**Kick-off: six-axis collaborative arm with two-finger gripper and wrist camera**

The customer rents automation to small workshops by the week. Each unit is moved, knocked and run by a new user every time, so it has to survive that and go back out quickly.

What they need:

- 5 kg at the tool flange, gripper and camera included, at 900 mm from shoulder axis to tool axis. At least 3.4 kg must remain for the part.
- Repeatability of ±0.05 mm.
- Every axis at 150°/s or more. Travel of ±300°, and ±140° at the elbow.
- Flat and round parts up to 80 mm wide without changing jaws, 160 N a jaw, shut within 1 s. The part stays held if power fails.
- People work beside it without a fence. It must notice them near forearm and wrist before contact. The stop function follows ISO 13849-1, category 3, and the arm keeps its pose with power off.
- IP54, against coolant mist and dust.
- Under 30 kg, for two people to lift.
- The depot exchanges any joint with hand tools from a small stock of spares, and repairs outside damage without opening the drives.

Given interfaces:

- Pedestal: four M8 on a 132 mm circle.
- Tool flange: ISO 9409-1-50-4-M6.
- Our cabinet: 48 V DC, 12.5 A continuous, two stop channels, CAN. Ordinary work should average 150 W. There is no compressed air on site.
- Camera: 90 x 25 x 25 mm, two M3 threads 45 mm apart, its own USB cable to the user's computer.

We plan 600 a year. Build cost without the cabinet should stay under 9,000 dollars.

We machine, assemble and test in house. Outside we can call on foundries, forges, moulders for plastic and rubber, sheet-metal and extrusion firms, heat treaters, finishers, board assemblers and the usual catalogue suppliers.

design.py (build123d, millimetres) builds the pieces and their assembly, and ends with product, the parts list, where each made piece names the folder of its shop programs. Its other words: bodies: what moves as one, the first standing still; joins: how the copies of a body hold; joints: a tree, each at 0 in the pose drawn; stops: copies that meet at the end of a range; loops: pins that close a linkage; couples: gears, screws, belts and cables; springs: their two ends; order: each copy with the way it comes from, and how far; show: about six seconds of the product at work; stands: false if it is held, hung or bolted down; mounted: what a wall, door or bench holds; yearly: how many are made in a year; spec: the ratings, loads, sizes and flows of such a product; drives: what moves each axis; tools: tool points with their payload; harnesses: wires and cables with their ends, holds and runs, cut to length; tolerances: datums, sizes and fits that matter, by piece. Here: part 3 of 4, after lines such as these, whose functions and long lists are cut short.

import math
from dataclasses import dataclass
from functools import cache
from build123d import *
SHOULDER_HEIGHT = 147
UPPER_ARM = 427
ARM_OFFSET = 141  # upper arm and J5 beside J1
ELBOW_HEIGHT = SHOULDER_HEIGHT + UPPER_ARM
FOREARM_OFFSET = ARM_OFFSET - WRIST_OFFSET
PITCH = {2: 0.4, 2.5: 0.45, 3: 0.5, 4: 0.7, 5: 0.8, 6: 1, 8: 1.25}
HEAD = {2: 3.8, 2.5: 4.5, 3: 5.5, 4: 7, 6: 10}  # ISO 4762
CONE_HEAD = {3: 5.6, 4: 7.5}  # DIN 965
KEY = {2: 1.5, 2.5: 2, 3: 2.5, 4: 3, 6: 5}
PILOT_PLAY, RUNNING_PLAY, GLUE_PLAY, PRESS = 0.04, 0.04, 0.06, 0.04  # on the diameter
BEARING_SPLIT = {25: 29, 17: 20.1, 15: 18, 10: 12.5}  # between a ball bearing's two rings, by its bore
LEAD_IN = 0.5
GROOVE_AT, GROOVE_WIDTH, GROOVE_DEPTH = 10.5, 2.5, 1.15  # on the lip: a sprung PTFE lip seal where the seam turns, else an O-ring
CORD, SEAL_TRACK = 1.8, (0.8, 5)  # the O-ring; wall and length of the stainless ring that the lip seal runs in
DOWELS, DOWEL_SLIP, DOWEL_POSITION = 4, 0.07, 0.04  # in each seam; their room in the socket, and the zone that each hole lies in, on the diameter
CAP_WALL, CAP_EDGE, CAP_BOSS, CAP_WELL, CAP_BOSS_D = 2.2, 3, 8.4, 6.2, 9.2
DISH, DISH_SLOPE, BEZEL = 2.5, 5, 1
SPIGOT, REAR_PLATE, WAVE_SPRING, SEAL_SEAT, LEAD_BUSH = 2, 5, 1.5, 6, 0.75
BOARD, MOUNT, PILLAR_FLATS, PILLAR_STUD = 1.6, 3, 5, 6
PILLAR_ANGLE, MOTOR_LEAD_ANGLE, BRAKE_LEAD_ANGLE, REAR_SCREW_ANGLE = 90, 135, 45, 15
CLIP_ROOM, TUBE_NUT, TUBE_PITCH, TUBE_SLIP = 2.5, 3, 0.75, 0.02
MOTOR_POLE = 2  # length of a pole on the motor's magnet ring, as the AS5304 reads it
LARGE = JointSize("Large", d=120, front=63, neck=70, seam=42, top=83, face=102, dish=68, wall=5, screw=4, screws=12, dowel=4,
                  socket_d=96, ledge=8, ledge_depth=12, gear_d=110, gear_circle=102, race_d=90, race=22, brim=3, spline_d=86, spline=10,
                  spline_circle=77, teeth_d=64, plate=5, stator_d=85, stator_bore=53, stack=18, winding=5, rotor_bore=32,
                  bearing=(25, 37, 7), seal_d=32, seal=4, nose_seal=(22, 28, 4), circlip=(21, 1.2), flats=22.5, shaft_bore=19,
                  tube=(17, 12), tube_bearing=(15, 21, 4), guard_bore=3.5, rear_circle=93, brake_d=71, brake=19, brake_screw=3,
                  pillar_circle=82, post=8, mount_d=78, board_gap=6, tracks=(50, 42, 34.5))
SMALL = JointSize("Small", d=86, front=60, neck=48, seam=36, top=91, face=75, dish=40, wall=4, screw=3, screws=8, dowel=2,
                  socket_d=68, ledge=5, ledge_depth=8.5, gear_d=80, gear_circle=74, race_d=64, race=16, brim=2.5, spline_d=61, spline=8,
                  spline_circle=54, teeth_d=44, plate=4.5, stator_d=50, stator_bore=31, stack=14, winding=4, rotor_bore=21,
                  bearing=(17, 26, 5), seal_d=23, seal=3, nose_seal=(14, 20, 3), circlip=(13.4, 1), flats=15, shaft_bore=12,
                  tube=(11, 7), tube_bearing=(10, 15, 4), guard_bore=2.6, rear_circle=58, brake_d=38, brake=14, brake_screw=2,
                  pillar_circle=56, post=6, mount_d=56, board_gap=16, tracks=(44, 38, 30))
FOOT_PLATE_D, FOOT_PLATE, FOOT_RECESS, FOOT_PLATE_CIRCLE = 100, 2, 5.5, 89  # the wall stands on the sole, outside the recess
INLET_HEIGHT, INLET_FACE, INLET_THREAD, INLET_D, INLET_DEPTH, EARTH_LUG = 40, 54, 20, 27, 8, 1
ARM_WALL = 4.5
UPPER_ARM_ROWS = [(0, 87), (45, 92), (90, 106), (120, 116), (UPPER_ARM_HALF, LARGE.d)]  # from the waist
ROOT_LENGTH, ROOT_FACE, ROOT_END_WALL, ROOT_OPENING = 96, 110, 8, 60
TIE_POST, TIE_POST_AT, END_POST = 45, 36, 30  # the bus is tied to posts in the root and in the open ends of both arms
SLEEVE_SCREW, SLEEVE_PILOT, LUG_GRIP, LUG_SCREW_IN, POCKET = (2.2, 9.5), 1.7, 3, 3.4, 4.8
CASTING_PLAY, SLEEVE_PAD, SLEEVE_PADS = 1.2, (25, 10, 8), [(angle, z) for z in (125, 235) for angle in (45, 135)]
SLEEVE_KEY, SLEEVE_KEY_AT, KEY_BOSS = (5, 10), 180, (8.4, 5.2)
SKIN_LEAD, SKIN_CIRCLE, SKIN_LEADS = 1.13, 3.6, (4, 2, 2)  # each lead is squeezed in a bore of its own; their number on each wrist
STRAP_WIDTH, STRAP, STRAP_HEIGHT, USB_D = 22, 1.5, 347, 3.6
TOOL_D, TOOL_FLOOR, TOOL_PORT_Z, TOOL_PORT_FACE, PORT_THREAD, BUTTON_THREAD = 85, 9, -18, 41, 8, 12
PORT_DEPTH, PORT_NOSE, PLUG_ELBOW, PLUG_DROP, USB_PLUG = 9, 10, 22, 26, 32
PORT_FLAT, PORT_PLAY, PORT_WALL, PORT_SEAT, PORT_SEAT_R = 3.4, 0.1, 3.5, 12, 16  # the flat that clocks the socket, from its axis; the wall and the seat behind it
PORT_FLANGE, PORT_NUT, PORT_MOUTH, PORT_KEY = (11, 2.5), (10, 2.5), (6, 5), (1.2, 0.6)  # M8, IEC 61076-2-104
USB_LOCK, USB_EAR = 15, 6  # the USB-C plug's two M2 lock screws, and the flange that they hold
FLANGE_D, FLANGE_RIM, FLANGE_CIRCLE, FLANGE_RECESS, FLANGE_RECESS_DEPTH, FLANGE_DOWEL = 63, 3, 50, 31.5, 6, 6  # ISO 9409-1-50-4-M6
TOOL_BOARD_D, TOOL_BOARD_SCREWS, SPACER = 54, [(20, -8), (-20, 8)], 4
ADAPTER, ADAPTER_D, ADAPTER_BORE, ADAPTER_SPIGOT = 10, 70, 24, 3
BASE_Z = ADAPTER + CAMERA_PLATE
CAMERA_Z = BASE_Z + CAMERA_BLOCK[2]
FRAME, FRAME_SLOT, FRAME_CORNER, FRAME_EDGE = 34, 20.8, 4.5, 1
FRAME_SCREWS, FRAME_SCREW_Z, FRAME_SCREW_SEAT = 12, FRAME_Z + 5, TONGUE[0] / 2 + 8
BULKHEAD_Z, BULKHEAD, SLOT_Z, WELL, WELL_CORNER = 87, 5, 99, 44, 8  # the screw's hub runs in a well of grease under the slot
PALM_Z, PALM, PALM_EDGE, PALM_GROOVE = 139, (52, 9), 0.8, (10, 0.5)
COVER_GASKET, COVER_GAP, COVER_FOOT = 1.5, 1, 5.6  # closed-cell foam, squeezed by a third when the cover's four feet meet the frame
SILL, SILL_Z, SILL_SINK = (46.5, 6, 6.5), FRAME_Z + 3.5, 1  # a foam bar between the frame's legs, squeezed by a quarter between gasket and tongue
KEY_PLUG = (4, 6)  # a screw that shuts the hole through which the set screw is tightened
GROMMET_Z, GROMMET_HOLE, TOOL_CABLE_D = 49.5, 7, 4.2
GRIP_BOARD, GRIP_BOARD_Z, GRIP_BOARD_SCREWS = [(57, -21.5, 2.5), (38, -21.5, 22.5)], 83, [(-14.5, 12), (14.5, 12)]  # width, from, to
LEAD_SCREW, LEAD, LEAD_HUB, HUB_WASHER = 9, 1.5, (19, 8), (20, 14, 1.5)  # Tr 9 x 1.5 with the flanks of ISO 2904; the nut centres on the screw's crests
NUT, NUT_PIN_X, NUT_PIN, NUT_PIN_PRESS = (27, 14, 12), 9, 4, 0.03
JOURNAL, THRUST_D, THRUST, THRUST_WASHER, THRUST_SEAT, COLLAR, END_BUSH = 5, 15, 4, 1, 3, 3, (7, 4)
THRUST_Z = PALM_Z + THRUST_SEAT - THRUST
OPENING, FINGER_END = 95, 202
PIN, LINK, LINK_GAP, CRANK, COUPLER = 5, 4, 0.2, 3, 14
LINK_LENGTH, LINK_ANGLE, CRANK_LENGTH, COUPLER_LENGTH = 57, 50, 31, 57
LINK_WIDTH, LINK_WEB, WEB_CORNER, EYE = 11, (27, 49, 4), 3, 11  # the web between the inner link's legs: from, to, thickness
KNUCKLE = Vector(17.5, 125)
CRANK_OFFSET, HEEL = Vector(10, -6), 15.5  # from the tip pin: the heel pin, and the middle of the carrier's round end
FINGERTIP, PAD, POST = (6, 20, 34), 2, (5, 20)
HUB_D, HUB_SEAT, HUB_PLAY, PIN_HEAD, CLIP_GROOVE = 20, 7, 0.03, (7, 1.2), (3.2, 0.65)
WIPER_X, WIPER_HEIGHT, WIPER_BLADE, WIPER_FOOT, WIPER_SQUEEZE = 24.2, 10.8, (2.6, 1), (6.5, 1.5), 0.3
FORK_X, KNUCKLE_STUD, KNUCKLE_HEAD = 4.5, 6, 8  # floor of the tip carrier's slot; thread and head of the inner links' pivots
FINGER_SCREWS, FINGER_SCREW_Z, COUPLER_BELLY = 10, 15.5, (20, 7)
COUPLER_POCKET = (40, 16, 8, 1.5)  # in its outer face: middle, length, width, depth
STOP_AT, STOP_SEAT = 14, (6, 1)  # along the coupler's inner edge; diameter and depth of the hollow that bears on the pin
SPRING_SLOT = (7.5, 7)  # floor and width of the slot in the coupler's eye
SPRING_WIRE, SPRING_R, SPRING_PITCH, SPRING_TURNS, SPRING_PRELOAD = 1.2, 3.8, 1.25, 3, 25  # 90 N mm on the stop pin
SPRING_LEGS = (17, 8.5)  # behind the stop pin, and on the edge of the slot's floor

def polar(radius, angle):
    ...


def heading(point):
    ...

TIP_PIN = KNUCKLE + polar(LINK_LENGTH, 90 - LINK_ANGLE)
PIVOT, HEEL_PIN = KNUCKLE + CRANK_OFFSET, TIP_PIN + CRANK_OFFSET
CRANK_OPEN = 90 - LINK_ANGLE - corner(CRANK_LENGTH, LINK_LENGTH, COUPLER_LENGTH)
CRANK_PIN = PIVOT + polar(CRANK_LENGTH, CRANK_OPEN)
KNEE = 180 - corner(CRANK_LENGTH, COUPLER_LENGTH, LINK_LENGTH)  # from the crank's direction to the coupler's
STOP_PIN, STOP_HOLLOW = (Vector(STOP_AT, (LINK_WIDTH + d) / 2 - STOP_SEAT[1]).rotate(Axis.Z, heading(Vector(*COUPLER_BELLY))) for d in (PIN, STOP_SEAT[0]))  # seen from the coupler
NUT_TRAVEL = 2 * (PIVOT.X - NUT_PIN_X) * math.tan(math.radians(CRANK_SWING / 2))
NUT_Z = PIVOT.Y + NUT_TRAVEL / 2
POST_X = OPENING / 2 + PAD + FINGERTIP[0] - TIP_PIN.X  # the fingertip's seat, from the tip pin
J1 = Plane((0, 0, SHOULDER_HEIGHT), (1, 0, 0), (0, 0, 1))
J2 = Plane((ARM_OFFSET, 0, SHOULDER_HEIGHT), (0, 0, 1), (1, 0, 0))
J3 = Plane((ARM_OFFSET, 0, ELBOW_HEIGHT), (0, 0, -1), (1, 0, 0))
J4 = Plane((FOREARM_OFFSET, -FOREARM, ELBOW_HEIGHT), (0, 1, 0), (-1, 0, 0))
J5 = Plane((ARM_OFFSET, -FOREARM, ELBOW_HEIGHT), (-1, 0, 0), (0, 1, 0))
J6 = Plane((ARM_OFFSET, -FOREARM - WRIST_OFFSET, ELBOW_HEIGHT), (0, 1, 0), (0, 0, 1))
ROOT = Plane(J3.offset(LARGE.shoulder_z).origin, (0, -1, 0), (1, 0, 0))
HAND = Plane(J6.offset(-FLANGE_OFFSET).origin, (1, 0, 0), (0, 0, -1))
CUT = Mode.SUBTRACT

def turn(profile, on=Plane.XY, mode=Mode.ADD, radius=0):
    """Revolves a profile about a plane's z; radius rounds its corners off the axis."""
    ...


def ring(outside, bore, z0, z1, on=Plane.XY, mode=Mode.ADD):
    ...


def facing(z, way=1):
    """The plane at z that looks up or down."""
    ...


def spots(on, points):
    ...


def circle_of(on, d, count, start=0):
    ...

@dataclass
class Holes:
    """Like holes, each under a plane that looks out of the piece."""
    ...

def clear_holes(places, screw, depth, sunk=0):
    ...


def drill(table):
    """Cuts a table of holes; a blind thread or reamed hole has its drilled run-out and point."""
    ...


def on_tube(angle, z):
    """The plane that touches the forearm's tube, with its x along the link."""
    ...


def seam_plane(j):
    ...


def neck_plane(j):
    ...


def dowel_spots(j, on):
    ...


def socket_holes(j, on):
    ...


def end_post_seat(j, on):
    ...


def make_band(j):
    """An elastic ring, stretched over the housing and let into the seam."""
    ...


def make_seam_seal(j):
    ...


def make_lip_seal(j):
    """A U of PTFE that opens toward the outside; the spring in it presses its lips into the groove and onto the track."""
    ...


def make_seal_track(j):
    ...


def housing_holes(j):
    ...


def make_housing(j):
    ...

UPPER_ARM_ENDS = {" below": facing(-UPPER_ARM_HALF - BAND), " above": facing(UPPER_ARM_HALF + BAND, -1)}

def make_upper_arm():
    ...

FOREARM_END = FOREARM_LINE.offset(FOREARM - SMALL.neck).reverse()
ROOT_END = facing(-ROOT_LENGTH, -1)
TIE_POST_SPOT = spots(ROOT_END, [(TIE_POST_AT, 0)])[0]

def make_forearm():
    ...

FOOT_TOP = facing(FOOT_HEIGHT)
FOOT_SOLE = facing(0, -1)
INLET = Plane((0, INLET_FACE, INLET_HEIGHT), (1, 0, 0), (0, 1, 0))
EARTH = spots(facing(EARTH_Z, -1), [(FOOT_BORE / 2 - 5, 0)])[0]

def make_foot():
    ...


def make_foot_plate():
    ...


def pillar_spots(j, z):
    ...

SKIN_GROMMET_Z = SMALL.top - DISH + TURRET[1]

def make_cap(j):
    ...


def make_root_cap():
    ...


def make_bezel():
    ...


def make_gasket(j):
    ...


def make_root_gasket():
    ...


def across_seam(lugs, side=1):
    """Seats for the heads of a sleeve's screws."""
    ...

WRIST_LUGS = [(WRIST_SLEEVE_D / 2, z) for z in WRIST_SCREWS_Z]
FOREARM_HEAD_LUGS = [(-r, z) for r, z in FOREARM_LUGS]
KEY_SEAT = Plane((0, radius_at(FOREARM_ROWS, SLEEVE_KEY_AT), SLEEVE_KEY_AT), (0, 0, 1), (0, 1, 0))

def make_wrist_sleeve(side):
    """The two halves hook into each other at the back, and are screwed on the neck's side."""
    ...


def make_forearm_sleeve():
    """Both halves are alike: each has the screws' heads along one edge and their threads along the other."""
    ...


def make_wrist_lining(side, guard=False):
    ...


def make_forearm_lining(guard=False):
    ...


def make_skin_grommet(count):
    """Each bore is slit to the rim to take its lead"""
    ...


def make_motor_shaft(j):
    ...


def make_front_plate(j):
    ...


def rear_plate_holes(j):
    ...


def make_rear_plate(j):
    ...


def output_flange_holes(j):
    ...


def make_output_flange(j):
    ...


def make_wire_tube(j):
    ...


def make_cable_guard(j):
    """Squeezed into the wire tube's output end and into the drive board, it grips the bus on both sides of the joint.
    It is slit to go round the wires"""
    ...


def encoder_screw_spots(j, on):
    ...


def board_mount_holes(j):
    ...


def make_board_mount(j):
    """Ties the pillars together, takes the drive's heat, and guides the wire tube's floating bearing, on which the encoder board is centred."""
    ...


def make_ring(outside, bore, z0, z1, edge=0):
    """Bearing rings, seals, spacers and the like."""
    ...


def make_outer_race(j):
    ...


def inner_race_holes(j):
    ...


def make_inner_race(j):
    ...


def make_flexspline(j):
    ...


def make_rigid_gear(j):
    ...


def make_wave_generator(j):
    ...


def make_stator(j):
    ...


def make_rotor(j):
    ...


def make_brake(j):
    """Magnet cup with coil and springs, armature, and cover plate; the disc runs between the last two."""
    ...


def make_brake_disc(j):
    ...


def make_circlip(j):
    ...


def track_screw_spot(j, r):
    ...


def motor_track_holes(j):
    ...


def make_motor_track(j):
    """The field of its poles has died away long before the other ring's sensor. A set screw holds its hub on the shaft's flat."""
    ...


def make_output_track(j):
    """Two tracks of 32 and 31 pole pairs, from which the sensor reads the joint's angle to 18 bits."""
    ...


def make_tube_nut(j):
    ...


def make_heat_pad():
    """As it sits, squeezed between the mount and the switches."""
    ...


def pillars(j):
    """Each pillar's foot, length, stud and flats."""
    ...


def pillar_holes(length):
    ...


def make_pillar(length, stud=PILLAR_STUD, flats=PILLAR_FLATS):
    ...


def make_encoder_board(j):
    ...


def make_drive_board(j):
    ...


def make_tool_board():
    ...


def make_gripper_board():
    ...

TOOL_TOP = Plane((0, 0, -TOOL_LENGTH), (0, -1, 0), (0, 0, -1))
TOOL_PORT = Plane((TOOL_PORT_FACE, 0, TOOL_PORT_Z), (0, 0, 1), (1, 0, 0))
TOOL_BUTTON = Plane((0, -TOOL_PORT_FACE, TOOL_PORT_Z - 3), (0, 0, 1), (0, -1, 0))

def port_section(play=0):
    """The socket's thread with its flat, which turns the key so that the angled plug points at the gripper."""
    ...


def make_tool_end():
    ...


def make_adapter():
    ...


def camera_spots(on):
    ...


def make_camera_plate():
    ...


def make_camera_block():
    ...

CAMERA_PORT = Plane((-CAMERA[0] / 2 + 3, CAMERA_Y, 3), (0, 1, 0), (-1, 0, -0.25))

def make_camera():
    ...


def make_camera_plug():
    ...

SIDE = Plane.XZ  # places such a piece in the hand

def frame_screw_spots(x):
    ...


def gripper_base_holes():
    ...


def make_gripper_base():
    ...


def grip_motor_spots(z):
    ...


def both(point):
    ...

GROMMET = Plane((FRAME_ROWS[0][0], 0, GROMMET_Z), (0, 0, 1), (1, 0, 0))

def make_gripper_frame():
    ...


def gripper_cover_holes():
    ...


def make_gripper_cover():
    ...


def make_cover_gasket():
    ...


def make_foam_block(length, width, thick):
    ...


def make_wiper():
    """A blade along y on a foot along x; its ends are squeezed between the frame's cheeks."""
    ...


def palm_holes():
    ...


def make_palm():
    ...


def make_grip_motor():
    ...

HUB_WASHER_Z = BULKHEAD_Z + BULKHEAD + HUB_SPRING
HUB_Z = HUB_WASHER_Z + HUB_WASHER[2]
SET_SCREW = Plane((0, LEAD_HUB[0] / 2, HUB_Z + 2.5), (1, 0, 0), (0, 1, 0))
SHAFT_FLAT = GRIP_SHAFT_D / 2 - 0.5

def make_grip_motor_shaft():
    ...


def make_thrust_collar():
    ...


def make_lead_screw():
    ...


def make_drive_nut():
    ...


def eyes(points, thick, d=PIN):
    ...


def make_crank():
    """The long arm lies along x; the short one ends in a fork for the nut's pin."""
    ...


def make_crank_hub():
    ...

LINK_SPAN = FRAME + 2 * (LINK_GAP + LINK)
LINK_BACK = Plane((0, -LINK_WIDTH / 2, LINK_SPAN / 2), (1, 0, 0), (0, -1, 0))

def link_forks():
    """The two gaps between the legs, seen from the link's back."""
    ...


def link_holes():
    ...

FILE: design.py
def make_inner_link():
    """An H: its legs straddle the frame and the tip carrier, and its web bears on round work."""
    with BuildPart() as link:
        with BuildSketch(Plane.XY, facing(LINK_SPAN - LINK)):
            SlotCenterPoint((LINK_LENGTH / 2, 0), (0, 0), LINK_WIDTH)
        extrude(amount=LINK)
        with BuildSketch(LINK_BACK.offset(-LINK_WIDTH)):
            Rectangle(LINK_LENGTH, LINK_SPAN - 2 * LINK, align=(Align.MIN, Align.CENTER))
            add(link_forks(), mode=CUT)
        extrude(amount=LINK_WEB[2])
        drill(link_holes())
    return link.part


def coupler_holes():
    return eyes([(0, 0), (COUPLER_LENGTH, 0)], COUPLER)


COUPLER_BACK = Plane((0, -LINK_WIDTH / 2, COUPLER / 2), (1, 0, 0), (0, -1, 0))


def coupler_blank():
    with BuildPart() as blank:
        with BuildSketch():
            Polygon((0, 0), (COUPLER_LENGTH, 0), COUPLER_BELLY, align=None)
            offset(amount=LINK_WIDTH / 2)
        extrude(amount=COUPLER)
    return blank.part


def make_coupler():
    with BuildPart() as coupler:
        add(coupler_blank())
        ring(STOP_SEAT[0], 0, 0, COUPLER, Plane(STOP_HOLLOW), CUT)
        with Locations((SPRING_SLOT[0], 0, COUPLER / 2)):
            Box(20, 30, SPRING_SLOT[1], align=(Align.MAX, Align.CENTER, Align.CENTER), mode=CUT)
        with BuildSketch(COUPLER_BACK), Locations((COUPLER_POCKET[0], 0)):
            RectangleRounded(*COUPLER_POCKET[1:3], 2.5)
        extrude(amount=-COUPLER_POCKET[3], mode=CUT)
        drill(coupler_holes())
    return coupler.part


def spring_ends():
    """The angles, seen from the coupler, at which the two legs leave the coil; it winds clockwise from the first to the second."""
    edge = Vector(SPRING_SLOT[0], -LINK_WIDTH / 2)
    return (heading(STOP_PIN) - math.degrees(math.acos((SPRING_R + (SPRING_WIRE + PIN) / 2) / STOP_PIN.length)),
            heading(edge) + math.degrees(math.acos((SPRING_R + SPRING_WIRE / 2) / edge.length)) - 360 * (SPRING_TURNS + 1))


def spring_legs():
    """A plane at the root of each leg, which looks along it."""
    first, last = spring_ends()
    half = SPRING_PITCH * (first - last) / 720
    return [Plane(polar(SPRING_R, angle) + Vector(0, 0, way * half), z_dir=polar(way, angle + 90)) for angle, way in ((first, 1), (last, -1))]


def make_finger_spring():
    half = spring_legs()[0].origin.Z + SPRING_WIRE / 2
    with BuildPart() as spring:
        ring(2 * SPRING_R + SPRING_WIRE, 2 * SPRING_R - SPRING_WIRE, -half, half)
        for leg, length in zip(spring_legs(), SPRING_LEGS):
            ring(SPRING_WIRE - 0.01, 0, 0, length, leg)
    return spring.part


def finger_screw_spots(x):
    return [Plane((x, FINGER_SCREW_Z, FRAME / 2 + side * FINGER_SCREWS / 2), (0, 1, 0), (1, 0, 0)) for side in (1, -1)]


def carrier_holes():
    return {**eyes([(0, 0), CRANK_OFFSET], FRAME), "fingertip screws": clear_holes(finger_screw_spots(POST_X + POST[0]), 3, POST[0])}

def make_tip_carrier():
    with BuildPart() as carrier:
        with BuildSketch() as outline:
            SlotCenterPoint(polar(HEEL / 2, heading(CRANK_OFFSET)), (0, 0), -2 * POST_X)
            with Locations((POST_X, 0)):
                Rectangle(*POST, align=Align.MIN)
            fillet([v for v in outline.vertices() if abs(v.X - POST_X - POST[0]) < 0.01 and 1 < v.Y < POST[1] - 1], FRAME_CORNER)
        extrude(amount=FRAME)
        with Locations(Rot(Z=heading(CRANK_OFFSET)) * Pos(FORK_X, 0, FRAME / 2)):
            Box(40, 60, COUPLER + 2 * LINK_GAP, align=(Align.MIN, Align.CENTER, Align.CENTER), mode=CUT)
        drill(carrier_holes())
    return carrier.part


# The fingertip lies on its seat with x toward its end and z toward the work
FINGERTIP_SEAT = Plane((POST_X, FINGER_END - TIP_PIN.Y - FINGERTIP[2] / 2, FRAME / 2), (0, 1, 0), (-1, 0, 0))


def fingertip_holes():
    x = FINGER_SCREW_Z - FINGERTIP_SEAT.origin.Y
    return {"screws": Holes(spots(facing(FINGERTIP[0]), [(x, side * FINGER_SCREWS / 2) for side in (1, -1)]), 3, FINGERTIP[0], "tap", True)}


def make_fingertip():
    with BuildPart() as tip:
        with BuildSketch():
            RectangleRounded(FINGERTIP[2], FINGERTIP[1], 4)
        extrude(amount=FINGERTIP[0])
        drill(fingertip_holes())
    return tip.part


def make_finger_pad():
    with BuildPart() as pad:
        with BuildSketch():
            RectangleRounded(FINGERTIP[2], FINGERTIP[1], 4)
        extrude(amount=PAD)
    return pad.part


LONG_GRIP, PIVOT_GRIP = LINK_SPAN + 0.2, FRAME + 0.2
SHORT_GRIP = COUPLER + 2 * (LINK_GAP + CRANK) + 0.2


def pin_profile(grip):
    r, head, end = (PIN - RUNNING_PLAY) / 2, -grip / 2 - PIN_HEAD[1], grip / 2 + 2
    return [(0, head), (PIN_HEAD[0] / 2, head), (PIN_HEAD[0] / 2, -grip / 2), (r, -grip / 2), (r, end, LEAD_IN), (0, end)]


def pin_groove(grip):
    return CLIP_GROOVE[0], grip / 2, grip / 2 + CLIP_GROOVE[1]  # DIN 6799


def make_pin(grip):
    with BuildPart() as pin:
        turn(pin_profile(grip))
        ring(PIN + 1, *pin_groove(grip), mode=CUT)
    return pin.part


# ---------------------------------------------------------------- Fasteners and fittings


def cut_hexagon(across, z, depth):
    with BuildSketch(facing(z)) as socket:
        RegularPolygon(across / 2, 6, major_radius=False)
    extrude(socket.sketch, -depth, mode=CUT)


@cache
def make_screw(d, length):
    with BuildPart() as screw:
        turn([(0, -length), (d / 2, -length, 0.12 * d), (d / 2, 0), (HEAD[d] / 2, 0), (HEAD[d] / 2, d, 0.1 * d), (0, d)])
        cut_hexagon(KEY[d], d, 0.55 * d)
    return screw.part


def make_set_screw(d, length):
    with BuildPart() as screw:
        turn([(0, -length), (d / 2, -length, 0.4), (d / 2, 0), (0, 0)])
        cut_hexagon(d / 2, 0, length / 2)
    return screw.part


def make_shoulder_screw():
    r, length = (PIN - RUNNING_PLAY) / 2, LINK + 2 * LINK_GAP
    with BuildPart() as screw:
        turn([(0, -KNUCKLE_STUD), (2, -KNUCKLE_STUD, 0.4), (2, 0), (r, 0), (r, length), (KNUCKLE_HEAD / 2, length), (KNUCKLE_HEAD / 2, length + 2, 0.4), (0, length + 2)])
        cut_hexagon(KEY[3], length + 2, 1.8)
    return screw.part


def make_seam_screw(j):
    d, head = j.screw, CONE_HEAD[j.screw]
    with BuildPart() as screw:
        turn([(0, -j.seam_screw), (d / 2, -j.seam_screw, 0.12 * d), (d / 2, (d - head) / 2 - 0.1), (head / 2, -0.1), (head / 2, 0), (0, 0)])
        cut_hexagon(KEY[d], 0, 0.4 * d)
    return screw.part


def make_sleeve_screw():
    d, length = SLEEVE_SCREW
    with BuildPart() as screw:
        turn([(0, -length), (0.2, -length), (d / 2, 0.8 * d - length), (d / 2, 0), (2.1, 0), (2.1, 1.8, 0.7), (0, 1.8)])
        with Locations(*[Pos(Z=1.8) * Rot(Z=angle) for angle in (0, 90)]):
            Box(2.2, 0.5, 2, mode=CUT)
    return screw.part


def make_clip():
    with BuildPart() as clip:
        ring(7, CLIP_GROOVE[0], 0, 0.6)
        with Locations((0, -3.5)):
            Box(2.7, 7, 2, mode=CUT)
    return clip.part


def make_panel_part(thread, depth, collar, nose):
    """A socket or button that screws into a wall; collar and nose are (diameter, height)."""
    with BuildPart() as part:
        turn([(0, -depth), (thread / 2, -depth, LEAD_IN), (thread / 2, 0), (collar[0] / 2, 0), (collar[0] / 2, collar[1], LEAD_IN), (nose[0] / 2, collar[1]), (nose[0] / 2, nose[1], 0.3), (0, nose[1])])
    return part.part


def make_inlet():
    with BuildPart() as inlet:
        add(make_panel_part(INLET_THREAD, INLET_DEPTH, (INLET_D, 6), (23, 22)))
        ring(19, 0, 10, 22, mode=CUT)
        for pin in (facing(10), *circle_of(facing(10), 11, 6)):
            ring(2, 0, 0, 8, pin)
    return inlet.part


def port_key(play=0, mode=Mode.ADD):
    with Locations((-PORT_MOUTH[0] / 2, 0, PORT_NOSE - PORT_MOUTH[1] / 2)):
        Box(2 * PORT_KEY[1] + play, PORT_KEY[0] + play, PORT_MOUTH[1], mode=mode)


def make_tool_socket():
    """It goes through the wall from inside, and a nut draws the O-ring in its flange onto the seat."""
    with BuildPart() as socket:
        extrude(Pos(Z=-PORT_DEPTH) * port_section(), PORT_DEPTH + PORT_NOSE)
        ring(PORT_FLANGE[0], 0, -PORT_WALL - PORT_FLANGE[1], -PORT_WALL)
        ring(PORT_MOUTH[0], 0, PORT_NOSE - PORT_MOUTH[1], PORT_NOSE, mode=CUT)
        port_key()
    return socket.part


def make_socket_nut():
    with BuildPart() as nut:
        with BuildSketch():
            RegularPolygon(PORT_NUT[0] / 2, 6, major_radius=False)
            Circle(PORT_THREAD / 2, mode=CUT)
        extrude(amount=PORT_NUT[1])
    return nut.part


def make_tool_plug():
    with BuildPart() as plug:
        turn([(PORT_THREAD / 2, 4), (5, 4, LEAD_IN), (5, 13), (6, 13), (6, PLUG_ELBOW + 7, 1.5), (0, PLUG_ELBOW + 7), (0, PORT_NOSE), (PORT_THREAD / 2, PORT_NOSE)])
        turn([(0, 0), (5.4, 0), (5.4, 14), (3.2, PLUG_DROP), (0, PLUG_DROP)], Plane((0, 0, PLUG_ELBOW), (0, 1, 0), (1, 0, 0)))
        ring(PORT_MOUTH[0] - PORT_PLAY, 0, PORT_NOSE - PORT_MOUTH[1] + 0.5, PORT_NOSE)
        port_key(PORT_PLAY, CUT)
    return plug.part


def make_grommet():
    with BuildPart() as grommet:
        turn([(TOOL_CABLE_D / 2, -8), (GROMMET_HOLE / 2 + 0.05, -8, LEAD_IN), (GROMMET_HOLE / 2 + 0.05, 0), (5, 0), (5, 1.5, LEAD_IN), (TOOL_CABLE_D / 2, 1.5)])
    return grommet.part


def make_strap(d):
    """A hook-and-loop strap round a link, with the camera's cable under it at +x."""
    with BuildPart() as strap:
        with BuildSketch():
            for more, mode in ((STRAP, Mode.ADD), (0, CUT)):
                Circle(d / 2 + more, mode=mode)
                SlotCenterPoint((d / 2 - USB_D / 2, 0), (d / 2 + USB_D / 2, 0), USB_D + 2 * more, mode=mode)
        extrude(amount=STRAP_WIDTH / 2, both=True)
    return strap.part


# ---------------------------------------------------------------- Assembly

LARGE_JOINTS = [joint.location for joint in (J1, J2, J3)]
SMALL_JOINTS = [joint.location for joint in (J4, J5, J6)]
IN_HAND = [HAND.location]
# The first three seams of each size take a joint's output flange, the others a link
LARGE_SEAMS = [FOOT_TOP.location, J1.location * neck_plane(LARGE).location, ROOT.location, *[joint * neck_plane(LARGE).location for joint in LARGE_JOINTS[1:]]]
SMALL_SEAMS = [*[joint * neck_plane(SMALL).location for joint in SMALL_JOINTS[1:]], HAND.location * TOOL_TOP.location, J4.location * neck_plane(SMALL).location]
LARGE_OUTPUTS = [seam * Pos(Z=-LARGE.shoulder_z) for seam in LARGE_SEAMS[:3]]
SMALL_OUTPUTS = [seam * Pos(Z=-SMALL.shoulder_z) for seam in SMALL_SEAMS[:3]]
ON_ROOT = [ROOT.location * ROOT_END.location]
ALONG_FOREARM = Plane((FOREARM_OFFSET, 0, ELBOW_HEIGHT), (0, 0, 1), (0, -1, 0))
FINGERS = [HAND.location * Rot(Z=angle) * SIDE.location for angle in (0, 180)]  # right, left
ON_FRAME = FINGERS[:1]
CARRIERS = [finger * Pos(TIP_PIN) * Pos(Z=-FRAME / 2) for finger in FINGERS]
CAMERA_SEAT = HAND.location * Pos(Z=CAMERA_Z)
TOOL_FLOOR_FACE = HAND.location * facing(-TOOL_FLOOR, -1).location
GRIP_BOARD_FACE = FINGERS[0] * Pos(0, GRIP_BOARD_Z, FRAME / 2)
COVER_GASKET_Z = FRAME / 2 + COVER_GAP - COVER_GASKET
COUPLERS = [finger * Pos(CRANK_PIN) * Rot(Z=CRANK_OPEN + KNEE) for finger in FINGERS]
ALONG_UPPER_ARM = Pos(ARM_OFFSET, 0, SHOULDER_HEIGHT + UPPER_ARM / 2)
END_POSTS = [*[ALONG_UPPER_ARM * end_post_seat(LARGE, end).location for end in UPPER_ARM_ENDS.values()], ROOT.location * end_post_seat(SMALL, FOREARM_END).location]
TIE_POST_SEAT = ROOT.location * TIE_POST_SPOT.offset(-ROOT_END_WALL).reverse().location
FOREARM_HALVES = [ALONG_FOREARM.location * Rot(Z=angle) for angle in (0, 180)]
WAIST_STRAP = Pos(ARM_OFFSET, 0, STRAP_HEIGHT) * Rot(Z=140)


def each(frames, piece, places=(Location(),)):
    return [frame * (place.location if isinstance(place, Plane) else place) * piece for frame in frames for place in places]


def inner_ring(bearing):
    return make_ring(BEARING_SPLIT[bearing[0]] - 0.2, bearing[0], 0, bearing[2], 0.3)


def outer_ring(bearing):
    return make_ring(bearing[1], BEARING_SPLIT[bearing[0]] + 0.2, 0, bearing[2], 0.3)


def bearing_seats(j):
    return [Pos(Z=j.front_bearing_z), Pos(Z=j.rear_bearing_z)]


def make_shaft_seal(j):
    return make_ring(j.seal_d, j.bearing[0] - 0.2, j.seal_z, j.seal_z + j.seal, 0.5)


def make_nose_seal(j):
    return make_ring(j.nose_seal[1], j.nose_seal[0] - 0.2, j.nose_seal_z, j.nose_seal_z + j.nose_seal[2], 0.5)


def make_wave_spring(j):
    return make_ring(j.bearing[1] - 1, j.bearing[1] - 5, j.spring_z, j.spring_z + WAVE_SPRING)


def make_lead_bush(j):
    return make_ring(j.lead_hole + 0.1, j.lead_hole - 2 * LEAD_BUSH, -REAR_PLATE, 0)


def make_dowel(d, length):
    return make_ring(d, 0, 0, length, d / 10)


if __name__ == "__main__":
    assembly = Compound(children=[
        Location() * make_foot(),  # Foot-1
        Pos(Z=FOOT_RECESS - FOOT_PLATE) * make_foot_plate(),  # Foot plate-1
        *each([Pos(Z=FOOT_RECESS - FOOT_PLATE)], make_screw(3, 8), circle_of(FOOT_SOLE, FOOT_PLATE_CIRCLE, 4, 45)),  # Foot plate screw
        INLET.location * make_inlet(),  # Inlet socket-1
        EARTH.offset(EARTH_LUG).location * make_screw(4, 8),  # Earth screw-1
        EARTH.location * make_ring(9, 4.3, 0, EARTH_LUG),  # Earth washer-1
        ALONG_UPPER_ARM * make_upper_arm(),  # Upper arm-1
        ROOT.location * make_forearm(),  # Forearm-1
        TIE_POST_SEAT * make_pillar(TIE_POST),  # Tie post-1
        *each(END_POSTS, make_pillar(END_POST)),  # End post
        *each(ON_ROOT, make_root_gasket()),  # Root gasket
        *each(ON_ROOT, make_root_cap()),  # Root cap
        *each(LARGE_JOINTS, make_housing(LARGE)),  # Large housing
        *each(LARGE_JOINTS, make_seal_track(LARGE)),  # Large seal track
        *each(LARGE_JOINTS, make_gasket(LARGE), [seam_plane(LARGE)]),  # Large gasket
        *each(LARGE_JOINTS, make_cap(LARGE)),  # Large cap
        *each(LARGE_JOINTS, make_stator(LARGE)),  # Large stator
        *each(LARGE_JOINTS, make_rotor(LARGE)),  # Large rotor
        *each(LARGE_JOINTS, make_motor_shaft(LARGE)),  # Large motor shaft
        *each(LARGE_JOINTS, inner_ring(LARGE.bearing), bearing_seats(LARGE)),  # Large bearing inner
        *each(LARGE_JOINTS, outer_ring(LARGE.bearing), bearing_seats(LARGE)),  # Large bearing outer
        *each(LARGE_JOINTS, make_wave_spring(LARGE)),  # Large wave spring
        *each(LARGE_JOINTS, make_front_plate(LARGE)),  # Large front plate
        *each(LARGE_JOINTS, make_shaft_seal(LARGE)),  # Large shaft seal
        *each(LARGE_JOINTS, make_rear_plate(LARGE)),  # Large rear plate
        *each(LARGE_JOINTS, make_lead_bush(LARGE), rear_plate_holes(LARGE)["motor leads"].seats),  # Large lead grommet
        *each(LARGE_JOINTS, make_screw(LARGE.screw, LARGE.seam_screw), rear_plate_holes(LARGE)["screws"].seats),  # Large plate screw
        *each(LARGE_JOINTS, make_wave_generator(LARGE)),  # Large wave generator
        *each(LARGE_JOINTS, make_circlip(LARGE)),  # Large circlip
        *each(LARGE_JOINTS, make_flexspline(LARGE)),  # Large flexspline
        *each(LARGE_JOINTS, make_outer_race(LARGE)),  # Large outer race
        *each(LARGE_JOINTS, make_screw(LARGE.screw, LARGE.gear_screw), circle_of(facing(LARGE.race_z, -1), LARGE.gear_circle, LARGE.screws)),  # Large gear screw
        *each(LARGE_OUTPUTS, make_inner_race(LARGE)),  # Large inner race
        *each(LARGE_OUTPUTS, make_rigid_gear(LARGE)),  # Large rigid gear
        *each(LARGE_OUTPUTS, make_output_flange(LARGE)),  # Large output flange
        *each(LARGE_OUTPUTS, make_nose_seal(LARGE)),  # Large nose seal
        *each(LARGE_OUTPUTS, make_screw(LARGE.screw, LARGE.output_screw), output_flange_holes(LARGE)["output screws"].seats),  # Large output screw
        *each(LARGE_OUTPUTS, make_wire_tube(LARGE)),  # Large wire tube
        *each(LARGE_OUTPUTS, make_cable_guard(LARGE), [facing(LARGE.flange_z, -1), facing(LARGE.drive_z + BOARD)]),  # Large cable guard
        *each(LARGE_OUTPUTS, inner_ring(LARGE.tube_bearing), [Pos(Z=LARGE.tube_bearing_z)]),  # Large tube bearing inner
        *each(LARGE_JOINTS, outer_ring(LARGE.tube_bearing), [Pos(Z=LARGE.tube_bearing_z)]),  # Large tube bearing outer
        *each(LARGE_OUTPUTS, make_tube_nut(LARGE), [Pos(Z=LARGE.nut_z)]),  # Large tube nut
        *each(LARGE_OUTPUTS, make_output_track(LARGE)),  # Large output encoder ring
        *each(LARGE_JOINTS, make_motor_track(LARGE)),  # Large motor encoder ring
        *each(LARGE_JOINTS, make_set_screw(3, 4), [track_screw_spot(LARGE, LARGE.flats / 2 + 4)]),  # Large ring screw
        *each(LARGE_JOINTS, make_brake(LARGE)),  # Large brake
        *each(LARGE_JOINTS, make_brake_disc(LARGE)),  # Large brake disc
        *each(LARGE_JOINTS, make_screw(LARGE.brake_screw, 5 * LARGE.brake_screw + 10), circle_of(facing(LARGE.brake_z + LARGE.brake), LARGE.brake_circle, 3)),  # Large brake screw
        *each(LARGE_JOINTS, make_pillar(*pillars(LARGE)["lower"][1:]), pillar_spots(LARGE, pillars(LARGE)["lower"][0])),  # Large lower pillar
        *each(LARGE_JOINTS, make_pillar(*pillars(LARGE)["middle"][1:]), pillar_spots(LARGE, pillars(LARGE)["middle"][0])),  # Large middle pillar
        *each(LARGE_JOINTS, make_pillar(*pillars(LARGE)["upper"][1:]), pillar_spots(LARGE, pillars(LARGE)["upper"][0])),  # Large upper pillar
        *each(LARGE_JOINTS, make_board_mount(LARGE), [Pos(Z=LARGE.mount_z)]),  # Large board mount
        *each(LARGE_JOINTS, make_screw(2, 5), encoder_screw_spots(LARGE, facing(LARGE.encoder_z, -1))),  # Large encoder screw
        *each(LARGE_JOINTS, make_encoder_board(LARGE), [Pos(Z=LARGE.encoder_z)]),  # Large encoder board
        *each(LARGE_JOINTS, make_heat_pad(), [Pos(Z=LARGE.nut_z) * Rot(Z=MOTOR_LEAD_ANGLE)]),  # Heat pad
        *each(LARGE_JOINTS, make_drive_board(LARGE), [Pos(Z=LARGE.drive_z)]),  # Large drive board
        *each(LARGE_SEAMS[:3], make_lip_seal(LARGE), [Pos(Z=GROOVE_AT)]),  # Large lip seal
        *each(LARGE_SEAMS[3:], make_seam_seal(LARGE), [Pos(Z=GROOVE_AT)]),  # Large seam seal
        *each(LARGE_SEAMS, make_dowel(LARGE.dowel, 3 * LARGE.dowel), dowel_spots(LARGE, facing(-1.5 * LARGE.dowel))),  # Large dowel
        *each(LARGE_SEAMS, make_seam_screw(LARGE), socket_holes(LARGE, Plane.XY)["seam screws"].seats),  # Large seam screw
        *each(LARGE_SEAMS, make_band(LARGE)),  # Large band
        *each(SMALL_JOINTS, make_housing(SMALL)),  # Small housing
        *each(SMALL_JOINTS, make_seal_track(SMALL)),  # Small seal track
        *each(SMALL_JOINTS, make_gasket(SMALL), [seam_plane(SMALL)]),  # Small gasket
        *each(SMALL_JOINTS, make_cap(SMALL)),  # Small cap
        *each(SMALL_JOINTS, make_stator(SMALL)),  # Small stator
        *each(SMALL_JOINTS, make_rotor(SMALL)),  # Small rotor
        *each(SMALL_JOINTS, make_motor_shaft(SMALL)),  # Small motor shaft
        *each(SMALL_JOINTS, inner_ring(SMALL.bearing), bearing_seats(SMALL)),  # Small bearing inner
        *each(SMALL_JOINTS, outer_ring(SMALL.bearing), bearing_seats(SMALL)),  # Small bearing outer
        *each(SMALL_JOINTS, make_wave_spring(SMALL)),  # Small wave spring
        *each(SMALL_JOINTS, make_front_plate(SMALL)),  # Small front plate
        *each(SMALL_JOINTS, make_shaft_seal(SMALL)),  # Small shaft seal
        *each(SMALL_JOINTS, make_rear_plate(SMALL)),  # Small rear plate
        *each(SMALL_JOINTS, make_lead_bush(SMALL), rear_plate_holes(SMALL)["motor leads"].seats),  # Small lead grommet
        *each(SMALL_JOINTS, make_screw(SMALL.screw, SMALL.seam_screw), rear_plate_holes(SMALL)["screws"].seats),  # Small plate screw
        *each(SMALL_JOINTS, make_wave_generator(SMALL)),  # Small wave generator
        *each(SMALL_JOINTS, make_circlip(SMALL)),  # Small circlip
        *each(SMALL_JOINTS, make_flexspline(SMALL)),  # Small flexspline
        *each(SMALL_JOINTS, make_outer_race(SMALL)),  # Small outer race
        *each(SMALL_JOINTS, make_screw(SMALL.screw, SMALL.gear_screw), circle_of(facing(SMALL.race_z, -1), SMALL.gear_circle, SMALL.screws)),  # Small gear screw
        *each(SMALL_OUTPUTS, make_inner_race(SMALL)),  # Small inner race
        *each(SMALL_OUTPUTS, make_rigid_gear(SMALL)),  # Small rigid gear
        *each(SMALL_OUTPUTS, make_output_flange(SMALL)),  # Small output flange
        *each(SMALL_OUTPUTS, make_nose_seal(SMALL)),  # Small nose seal
        *each(SMALL_OUTPUTS, make_screw(SMALL.screw, SMALL.output_screw), output_flange_holes(SMALL)["output screws"].seats),  # Small output screw
        *each(SMALL_OUTPUTS, make_wire_tube(SMALL)),  # Small wire tube
        *each(SMALL_OUTPUTS, make_cable_guard(SMALL), [facing(SMALL.flange_z, -1), facing(SMALL.drive_z + BOARD)]),  # Small cable guard
        *each(SMALL_OUTPUTS, inner_ring(SMALL.tube_bearing), [Pos(Z=SMALL.tube_bearing_z)]),  # Small tube bearing inner
        *each(SMALL_JOINTS, outer_ring(SMALL.tube_bearing), [Pos(Z=SMALL.tube_bearing_z)]),  # Small tube bearing outer
        *each(SMALL_OUTPUTS, make_tube_nut(SMALL), [Pos(Z=SMALL.nut_z)]),  # Small tube nut
        *each(SMALL_OUTPUTS, make_output_track(SMALL)),  # Small output encoder ring
        *each(SMALL_JOINTS, make_motor_track(SMALL)),  # Small motor encoder ring
        *each(SMALL_JOINTS, make_set_screw(3, 4), [track_screw_spot(SMALL, SMALL.flats / 2 + 4)]),  # Small ring screw
        *each(SMALL_JOINTS, make_brake(SMALL)),  # Small brake
        *each(SMALL_JOINTS, make_brake_disc(SMALL)),  # Small brake disc
        *each(SMALL_JOINTS, make_screw(SMALL.brake_screw, 5 * SMALL.brake_screw + 10), circle_of(facing(SMALL.brake_z + SMALL.brake), SMALL.brake_circle, 3)),  # Small brake screw
        *each(SMALL_JOINTS, make_pillar(*pillars(SMALL)["lower"][1:]), pillar_spots(SMALL, pillars(SMALL)["lower"][0])),  # Small lower pillar
        *each(SMALL_JOINTS, make_pillar(*pillars(SMALL)["middle"][1:]), pillar_spots(SMALL, pillars(SMALL)["middle"][0])),  # Small middle pillar
        *each(SMALL_JOINTS, make_pillar(*pillars(SMALL)["upper"][1:]), pillar_spots(SMALL, pillars(SMALL)["upper"][0])),  # Small upper pillar
        *each(SMALL_JOINTS, make_board_mount(SMALL), [Pos(Z=SMALL.mount_z)]),  # Small board mount
        *each(SMALL_JOINTS, make_screw(2, 5), encoder_screw_spots(SMALL, facing(SMALL.encoder_z, -1))),  # Small encoder screw
        *each(SMALL_JOINTS, make_encoder_board(SMALL), [Pos(Z=SMALL.encoder_z)]),  # Small encoder board
        *each(SMALL_JOINTS, make_drive_board(SMALL), [Pos(Z=SMALL.drive_z)]),  # Small drive board
        *each(SMALL_SEAMS[:3], make_lip_seal(SMALL), [Pos(Z=GROOVE_AT)]),  # Small lip seal
        *each(SMALL_SEAMS[3:], make_seam_seal(SMALL), [Pos(Z=GROOVE_AT)]),  # Small seam seal
        *each(SMALL_SEAMS, make_dowel(SMALL.dowel, 3 * SMALL.dowel), dowel_spots(SMALL, facing(-1.5 * SMALL.dowel))),  # Small dowel
        *each(SMALL_SEAMS, make_seam_screw(SMALL), socket_holes(SMALL, Plane.XY)["seam screws"].seats),  # Small seam screw
        *each(SMALL_SEAMS, make_band(SMALL)),  # Small band
        *each(LARGE_JOINTS, make_screw(3, 8), pillar_spots(LARGE, LARGE.boss_z + 2)),  # Cap screw
        *each(SMALL_JOINTS, make_screw(3, 8), pillar_spots(SMALL, SMALL.boss_z + 2)),  # Cap screw
        *each(ON_ROOT, make_screw(3, 8), pillar_spots(LARGE, 2)),  # Cap screw
        *each([joint * Pos(Z=LARGE.top) for joint in LARGE_JOINTS] + [ON_ROOT[0] * Pos(Z=CAP_BOSS)], make_bezel(), [Pos(Z=-BEZEL)]),  # Cap bezel
        *each(FOREARM_HALVES, make_forearm_sleeve()),  # Forearm sleeve
        *each(FOREARM_HALVES, make_forearm_lining()),  # Forearm electrode
        *each(FOREARM_HALVES, make_forearm_lining(guard=True)),  # Forearm guard foil
        *each(FOREARM_HALVES, make_dowel(*SLEEVE_KEY), [KEY_SEAT.offset(-ARM_WALL)]),  # Sleeve key
        *each(FOREARM_HALVES, make_foam_block(*SLEEVE_PAD), [on_tube(*spot).offset(-1) for spot in SLEEVE_PADS]),  # Sleeve pad
        *each(SMALL_JOINTS, make_wrist_sleeve(1)),  # Wrist sleeve left
        *each(SMALL_JOINTS, make_wrist_sleeve(-1)),  # Wrist sleeve right
        *each(SMALL_JOINTS, make_wrist_lining(1)),  # Wrist electrode left
        *each(SMALL_JOINTS, make_wrist_lining(-1)),  # Wrist electrode right
        *each(SMALL_JOINTS, make_wrist_lining(1, guard=True)),  # Wrist guard foil left
        *each(SMALL_JOINTS, make_wrist_lining(-1, guard=True)),  # Wrist guard foil right
        *each(SMALL_JOINTS[:1], make_skin_grommet(SKIN_LEADS[0]), [Pos(Z=SKIN_GROMMET_Z)]),  # Four-way skin grommet
        *each(SMALL_JOINTS[1:], make_skin_grommet(SKIN_LEADS[1]), [Pos(Z=SKIN_GROMMET_Z)]),  # Skin grommet
        *each(SMALL_JOINTS, make_sleeve_screw(), across_seam(WRIST_LUGS)),  # Sleeve screw
        *each(FOREARM_HALVES, make_sleeve_screw(), across_seam(FOREARM_HEAD_LUGS)),  # Sleeve screw
        WAIST_STRAP * make_strap(UPPER_ARM_ROWS[0][1] + 1),  # Waist strap-1
        HAND.location * make_tool_end(),  # Tool end-1
        HAND.location * TOOL_PORT.location * make_tool_socket(),  # Tool socket-1
        HAND.location * TOOL_PORT.location * make_socket_nut(),  # Socket nut-1
        HAND.location * TOOL_PORT.location * make_tool_plug(),  # Tool plug-1
        HAND.location * TOOL_BUTTON.location * make_panel_part(BUTTON_THREAD, PORT_DEPTH, (14, 1.5), (9, 2.5)),  # Drag button-1
        TOOL_FLOOR_FACE * Pos(Z=SPACER) * make_tool_board(),  # Tool board-1
        GRIP_BOARD_FACE * Pos(Z=SPACER) * make_gripper_board(),  # Gripper board-1
        *each([TOOL_FLOOR_FACE], make_ring(5.5, 3.2, 0, SPACER), spots(Plane.XY, TOOL_BOARD_SCREWS)),  # Board spacer
        *each([GRIP_BOARD_FACE], make_ring(5.5, 3.2, 0, SPACER), spots(Plane.XY, GRIP_BOARD_SCREWS)),  # Board spacer
        *each([TOOL_FLOOR_FACE], make_screw(3, 10), spots(facing(SPACER + BOARD), TOOL_BOARD_SCREWS)),  # Board screw
        *each([GRIP_BOARD_FACE], make_screw(3, 10), spots(facing(SPACER + BOARD), GRIP_BOARD_SCREWS)),  # Board screw
        HAND.location * Pos(0, FLANGE_CIRCLE / 2, -FLANGE_DOWEL) * make_dowel(FLANGE_DOWEL, 26),  # Flange dowel-1
        HAND.location * make_adapter(),  # Adapter-1
        HAND.location * Pos(Z=ADAPTER) * make_camera_plate(),  # Camera plate-1
        HAND.location * Pos(Z=BASE_Z) * make_camera_block(),  # Camera block-1
        CAMERA_SEAT * make_camera(),  # Camera-1
        CAMERA_SEAT * CAMERA_PORT.location * make_camera_plug(),  # Camera plug-1
        *each([CAMERA_SEAT], make_screw(2, 10), circle_of(CAMERA_PORT.offset(USB_EAR), USB_LOCK, 2)),  # Plug screw
        *each(IN_HAND, make_screw(3, 20), camera_spots(facing(ADAPTER, -1))),  # Camera screw
        HAND.location * make_gripper_base(),  # Gripper base-1
        *each(IN_HAND, make_screw(6, 25), gripper_base_holes()["flange screws"].seats),  # Flange screw
        FINGERS[0] * make_gripper_frame(),  # Gripper frame-1
        *each(IN_HAND, make_screw(4, 16), frame_screw_spots(FRAME_SCREW_SEAT)),  # Frame screw
        HAND.location * GROMMET.location * make_grommet(),  # Grommet-1
        *each(FINGERS, make_gripper_cover(), [Pos(Z=FRAME / 2)]),  # Gripper cover
        *each(FINGERS, make_cover_gasket(), [Pos(Z=COVER_GASKET_Z)]),  # Cover gasket
        *each(FINGERS, make_foam_block(*SILL), [Pos(0, SILL_Z, COVER_GASKET_Z + SILL_SINK - SILL[2])]),  # Cover sill
        FINGERS[1] * Pos(0, SET_SCREW.origin.Z, FRAME / 2) * make_screw(*KEY_PLUG),  # Key plug-1

        *each(FINGERS, make_wiper(), [Pos(WIPER_X, SLOT_Z), Pos(WIPER_X, PALM_Z) * Rot(Z=180)]),  # Wiper
        *each([finger * Pos(Z=FRAME / 2) for finger in FINGERS], make_screw(3, 16), gripper_cover_holes()["screws"].seats),  # Cover screw
        HAND.location * make_grip_motor(),  # Grip motor-1
        HAND.location * make_grip_motor_shaft(),  # Grip motor shaft-1
        *each(IN_HAND, make_screw(3, 10), grip_motor_spots(BULKHEAD_Z + BULKHEAD)),  # Grip motor screw
        HAND.location * make_lead_screw(),  # Lead screw-1
        HAND.location * SET_SCREW.offset(SHAFT_FLAT + 6 - LEAD_HUB[0] / 2).location * make_set_screw(3, 6),  # Set screw-1
        HAND.location * make_ring(*HUB_WASHER[:2], BULKHEAD_Z + BULKHEAD, HUB_WASHER_Z),  # Hub wave spring-1
        HAND.location * make_ring(*HUB_WASHER[:2], HUB_WASHER_Z, HUB_Z),  # Hub washer-1
        HAND.location * Pos(Z=NUT_Z) * make_drive_nut(),  # Drive nut-1
        *each(FINGERS, make_dowel(NUT_PIN, 20), [Pos(NUT_PIN_X, NUT_Z, -10)]),  # Nut pin
        HAND.location * make_thrust_collar(),  # Thrust collar-1
        HAND.location * Pos(Z=THRUST_Z) * make_ring(THRUST_D, JOURNAL, 0, THRUST_WASHER),  # Thrust bearing washer-1
        HAND.location * Pos(Z=THRUST_Z) * make_ring(THRUST_D, JOURNAL + 0.1, THRUST_WASHER, THRUST),  # Thrust bearing-1
        HAND.location * Pos(Z=THRUST_Z + THRUST) * make_ring(END_BUSH[0], JOURNAL, 0, END_BUSH[1], 0.2),  # End bush-1
        HAND.location * Pos(Z=PALM_Z) * make_palm(),  # Palm-1
        *each([HAND.location * Pos(Z=PALM_Z)], make_screw(2.5, 12), palm_holes()["screws"].seats),  # Palm screw
        *each(FINGERS, make_crank(), [Pos(PIVOT) * Pos(Z=z) * Rot(Z=CRANK_OPEN) for z in (COUPLER / 2 + LINK_GAP, -COUPLER / 2 - LINK_GAP - CRANK)]),  # Crank
        *each(FINGERS, make_crank_hub(), [Pos(PIVOT)]),  # Crank hub
        *each(COUPLERS, make_coupler(), [Pos(Z=-COUPLER / 2)]),  # Coupler
        *each(COUPLERS, make_dowel(PIN, 20), [Pos(STOP_PIN) * Pos(Z=-10)]),  # Stop pin
        *each(COUPLERS, make_finger_spring()),  # Finger spring
        *each(FINGERS, make_inner_link(), [Pos(KNUCKLE) * Pos(Z=-LINK_SPAN / 2) * Rot(Z=90 - LINK_ANGLE)]),  # Inner link
        *each(FINGERS, make_shoulder_screw(), [Pos(KNUCKLE) * facing(way * FRAME / 2, way).location for way in (1, -1)]),  # Shoulder screw
        *each(CARRIERS, make_tip_carrier()),  # Tip carrier
        *each(CARRIERS, make_fingertip(), [FINGERTIP_SEAT]),  # Fingertip
        *each(CARRIERS, make_finger_pad(), [FINGERTIP_SEAT.offset(FINGERTIP[0])]),  # Finger pad
        *each(CARRIERS, make_screw(3, 10), finger_screw_spots(POST_X + POST[0])),  # Fingertip screw
        *each(ON_FRAME, make_pin(LONG_GRIP), [Pos(*at) for at in both(TIP_PIN)]),  # Long pin
        *each(ON_FRAME, make_pin(PIVOT_GRIP), [Pos(*at) for at in both(HEEL_PIN)]),  # Heel pin
        *each(ON_FRAME, make_pin(PIVOT_GRIP), [Pos(*at) for at in both(PIVOT)]),  # Pivot pin
        *each(ON_FRAME, make_pin(SHORT_GRIP), [Pos(*at) for at in both(CRANK_PIN)]),  # Short pin
        *each(ON_FRAME, make_clip(), [Pos(*at, grip / 2) for point, grip in ((TIP_PIN, LONG_GRIP), (HEEL_PIN, PIVOT_GRIP)) for at in both(point)]),  # Clip
        *each(ON_FRAME, make_clip(), [Pos(*at, grip / 2) for point, grip in ((PIVOT, PIVOT_GRIP), (CRANK_PIN, SHORT_GRIP)) for at in both(point)]),  # Clip
    ])


# ---------------------------------------------------------------- The product

GREY, WHITE, BLUE, BLACK, SILVER = "#a3a6ad paint", "#e9ebe8 plastic", "#1c3c96 plastic", "#17181b anodised aluminium", "aluminium"
CAST, BAR, FOAM = "aluminium A356", "aluminium 6061-T6", "#e9ebe8 rubber"
LINKS = ["foot", "shoulder", "upper arm", "forearm", "wrist 1", "wrist 2", "hand"]
# Name, size, which copy of that size, place, the link that has the housing, the link that has the output
AXES = [("base", LARGE, 0, J1, "shoulder", "foot"), ("shoulder", LARGE, 1, J2, "upper arm", "shoulder"), ("elbow", LARGE, 2, J3, "upper arm", "forearm"),
        ("wrist 1", SMALL, 0, J4, "forearm", "wrist 1"), ("wrist 2", SMALL, 1, J5, "wrist 1", "wrist 2"), ("wrist 3", SMALL, 2, J6, "wrist 2", "hand")]
# Rated: motor torque x 101 x 0.75 for the gear, which is also the large gear's limit of mean torque; the drive's current limit sets the peak; N m.
# Weight and payload ask 132 of the shoulder and 17 of wrist 1. Their brakes hold 202 and 40, and with the gear's friction a third more,
# which stays under the gears' momentary limits of 369 and 143 even if the supply fails at full speed.
# The ranges are kept by the controller; each drive counts whole turns and stores them, and the brake holds the joint while it is off
TORQUE = {LARGE: (140, 204), SMALL: (22, 34)}
GRIP_TURNS = 360 * NUT_TRAVEL / LEAD


def xyz(point):
    return [round(v, 3) for v in point]


def thread(on, d, start, end, male=False, pitch=None):
    return {"male": male, "d": d, "pitch": pitch or PITCH[d], "from": xyz(on.offset(start).origin), "to": xyz(on.offset(end).origin)}


def threads(table):
    return [thread(on, h.d, -h.counterbore[1] if h.counterbore else 0, -h.depth, pitch=h.pitch) for h in table.values() if h.kind == "tap" for on in h.places]


def dowel_tolerances(table):
    """Each seam's dowel holes are reamed in one set-up, and measured from the spigot or socket that they stand in."""
    return {"features": [{"at": xyz(on.offset(-h.depth / 2).origin), "d": h.d, "size": "H7", "position": DOWEL_POSITION}
                         for name, h in table.items() if name.startswith("seam dowels") for on in h.places]}


def made(name, material, finish, **more):
    return {name: {"folder": name.lower().replace(" ", "_"), "material": material, "finish": finish, **more}}


def bought(name, what, material, finish, grams, **more):
    return {name: {"bought": what, "material": material, "finish": finish, "grams": grams, **more}}


def screws(name, d, length, **more):
    return {name: {"bought": f"ISO4762 M{d:g}x{length:g}", **more}}


def spacer(name, length, stud=PILLAR_STUD, flats=PILLAR_FLATS):
    return bought(name, f"aluminium hexagon spacer M3 x {length:.0f}, {flats} across, male and female", BAR, SILVER, round(length * flats**2 / 450, 1),
                  threads=[thread(Plane.XY, 3, 0, -stud, male=True), *threads(pillar_holes(length))])


def linings(link, side, grams):
    return {**bought(f"{link} electrode{side}", "self-adhesive copper foil tape 150 mm", "copper", "copper", grams, flexible=True),
            **bought(f"{link} guard foil{side}", "self-adhesive PE foam tape 150 x 1, faced with copper foil", "foam", "copper", grams + 1)}


def joint_pieces(j):
    pick = lambda large, small: large if j is LARGE else small
    motor = pick("frameless servo motor 85 x 18, 48 V 580 W, 1.85 N m rated, 5.5 N m peak, 3000 rpm rated, 3500 at most",
                 "frameless servo motor 50 x 14, 48 V 95 W, 0.3 N m rated, 0.9 N m peak, 3000 rpm rated, 3500 at most")
    gear = f"strain wave reducer, hat type, high-torque series, size {pick(25, 17)}, 100:1, with crossed roller output bearing"
    brake = pick("spring-applied brake 71 x 19, 48 V 8 W, 2 N m", "spring-applied brake 38 x 14, 48 V 5 W, 0.4 N m")
    steady = "sealed thin ball bearing {}-2RS, {} x {} x {}".format(pick(6702, 6700), *j.tube_bearing)
    steel, n = "alloy steel 42CrMo4", j.name
    pieces = {
        **made(f"{n} housing", CAST, GREY, threads=threads(housing_holes(j))),
        **made(f"{n} gasket", "foam", FOAM),
        **made(f"{n} cap", "PC-ABS", WHITE),
        **made(f"{n} band", "TPU", BLUE),
        **made(f"{n} motor shaft", steel, "steel"),
        **made(f"{n} front plate", BAR, SILVER),
        **made(f"{n} rear plate", BAR, SILVER, threads=threads(rear_plate_holes(j))),
        **made(f"{n} output flange", BAR, SILVER, threads=threads(output_flange_holes(j))),
        **made(f"{n} wire tube", BAR, SILVER, threads=[thread(Plane.XY, j.tube_bearing[0], j.nut_z - 1, j.tube_end_z, True, TUBE_PITCH)]),
        **made(f"{n} board mount", "aluminium 5052-H32", SILVER, threads=threads(board_mount_holes(j))),
        **made(f"{n} seal track", "stainless steel 304", "steel"),
        **made(f"{n} cable guard", "rubber NBR", "black rubber"),
        **made(f"{n} encoder board", "FR4", "green plastic"),
        **made(f"{n} drive board", "FR4", "green plastic"),
        **bought(f"{n} stator", motor, "electrical steel M270-35A", "copper", pick(520, 150)),
        **bought(f"{n} rotor", motor, steel, "blackened steel", pick(195, 45)),
        **bought(f"{n} wave generator", gear, steel, "steel", pick(150, 55)),
        **bought(f"{n} flexspline", gear, steel, "steel", pick(120, 50)),
        **bought(f"{n} rigid gear", gear, "ductile iron", "blackened steel", pick(175, 75)),
        **bought(f"{n} outer race", gear, "bearing steel 100Cr6", "steel", pick(480, 200)),
        **bought(f"{n} inner race", gear, "bearing steel 100Cr6", "steel", pick(490, 190), threads=threads(inner_race_holes(j))),
        **bought(f"{n} brake", brake, steel, "zinc steel", pick(360, 65)),
        **bought(f"{n} brake disc", brake, steel, "blackened steel", pick(40, 15)),
        **bought(f"{n} motor encoder ring", f"multipole encoder magnet ring {j.tracks[0]} mm, {j.poles} poles of {MOTOR_POLE} mm, on a set screw hub", steel, "blackened steel", pick(32, 24),
                 threads=threads(motor_track_holes(j))),
        **bought(f"{n} output encoder ring", f"nonius encoder magnet ring {j.tracks[2]} mm, 32 and 31 pole pairs, on a hub", steel, "blackened steel", pick(10, 8)),
        **bought(f"{n} tube bearing inner", steady, "bearing steel 100Cr6", "steel", pick(1.5, 0.8)),
        **bought(f"{n} tube bearing outer", steady, "bearing steel 100Cr6", "steel", pick(1.8, 1.1)),
        **bought(f"{n} tube nut", f"ring nut M{j.tube_bearing[0]} x {TUBE_PITCH} with two flats", "brass C360", "nickel", pick(2.5, 1.7),
                 threads=[thread(Plane.XY, j.tube_bearing[0], 0, TUBE_NUT, False, TUBE_PITCH)]),
        **bought(f"{n} circlip", f"circlip DIN 471 {j.nose_seal[0]} x {j.circlip[1]}", "spring steel", "blackened steel", pick(1.5, 0.7), flexible=True),
        **bought(f"{n} nose seal", "radial shaft seal {} x {} x {}".format(*j.nose_seal), "rubber NBR", "black rubber", pick(1.8, 1)),
        **bought(f"{n} lip seal", f"spring-energised PTFE rotary lip seal, 1/16 inch series, for a {j.mouth_d:g} mm bore", "PTFE", "black plastic", pick(2, 1.5), flexible=True),
        **bought(f"{n} shaft seal", f"radial shaft seal {j.bearing[0]} x {j.seal_d} x {j.seal}", "rubber NBR", "black rubber", 2),
        **bought(f"{n} lead grommet", f"sleeve grommet for a {j.lead_hole:g} mm hole, {REAR_PLATE} long", "silicone", "black rubber", 0.1),
        **bought(f"{n} wave spring", f"wave spring washer for a {j.bearing[1]} mm bearing, free height 3", "spring steel", "steel", 1),
        **{f"{n} bearing {part}": {"bought": pick("BEARING 6805", "BEARING 6803")} for part in ("inner", "outer")},
        f"{n} seam seal": {"bought": f"ORING {pick(106, 75)}x{CORD}"},
        f"{n} ring screw": {"bought": "ISO4026 M3x4"},
        f"{n} dowel": {"bought": f"ISO2338 {j.dowel}x{3 * j.dowel}"},
        **screws(f"{n} plate screw", j.screw, j.seam_screw),
        **bought(f"{n} seam screw", f"countersunk Torx screw DIN 965 M{j.screw} x {j.seam_screw}, 10.9", "bolt steel 23MnB4", "zinc steel", pick(1.2, 0.6),
                 threads=[thread(Plane.XY, j.screw, -j.screw / 2, -j.seam_screw, male=True)]),
        **screws(f"{n} encoder screw", 2, 5),
        **screws(f"{n} gear screw", j.screw, j.gear_screw),
        **screws(f"{n} output screw", j.screw, j.output_screw),  # class 12.9: at 5.5 kN each, the large ring passes 380 N m
        **screws(f"{n} brake screw", j.brake_screw, 5 * j.brake_screw + 10),
    }
    for level, (_, *sizes) in pillars(j).items():
        pieces |= spacer(f"{n} {level} pillar", *sizes)
    return pieces


def copies(name, count=1, k=0):
    """The k-th set of count copies of a piece."""
    return [f"{name}-{k * count + i + 1}" for i in range(count)]
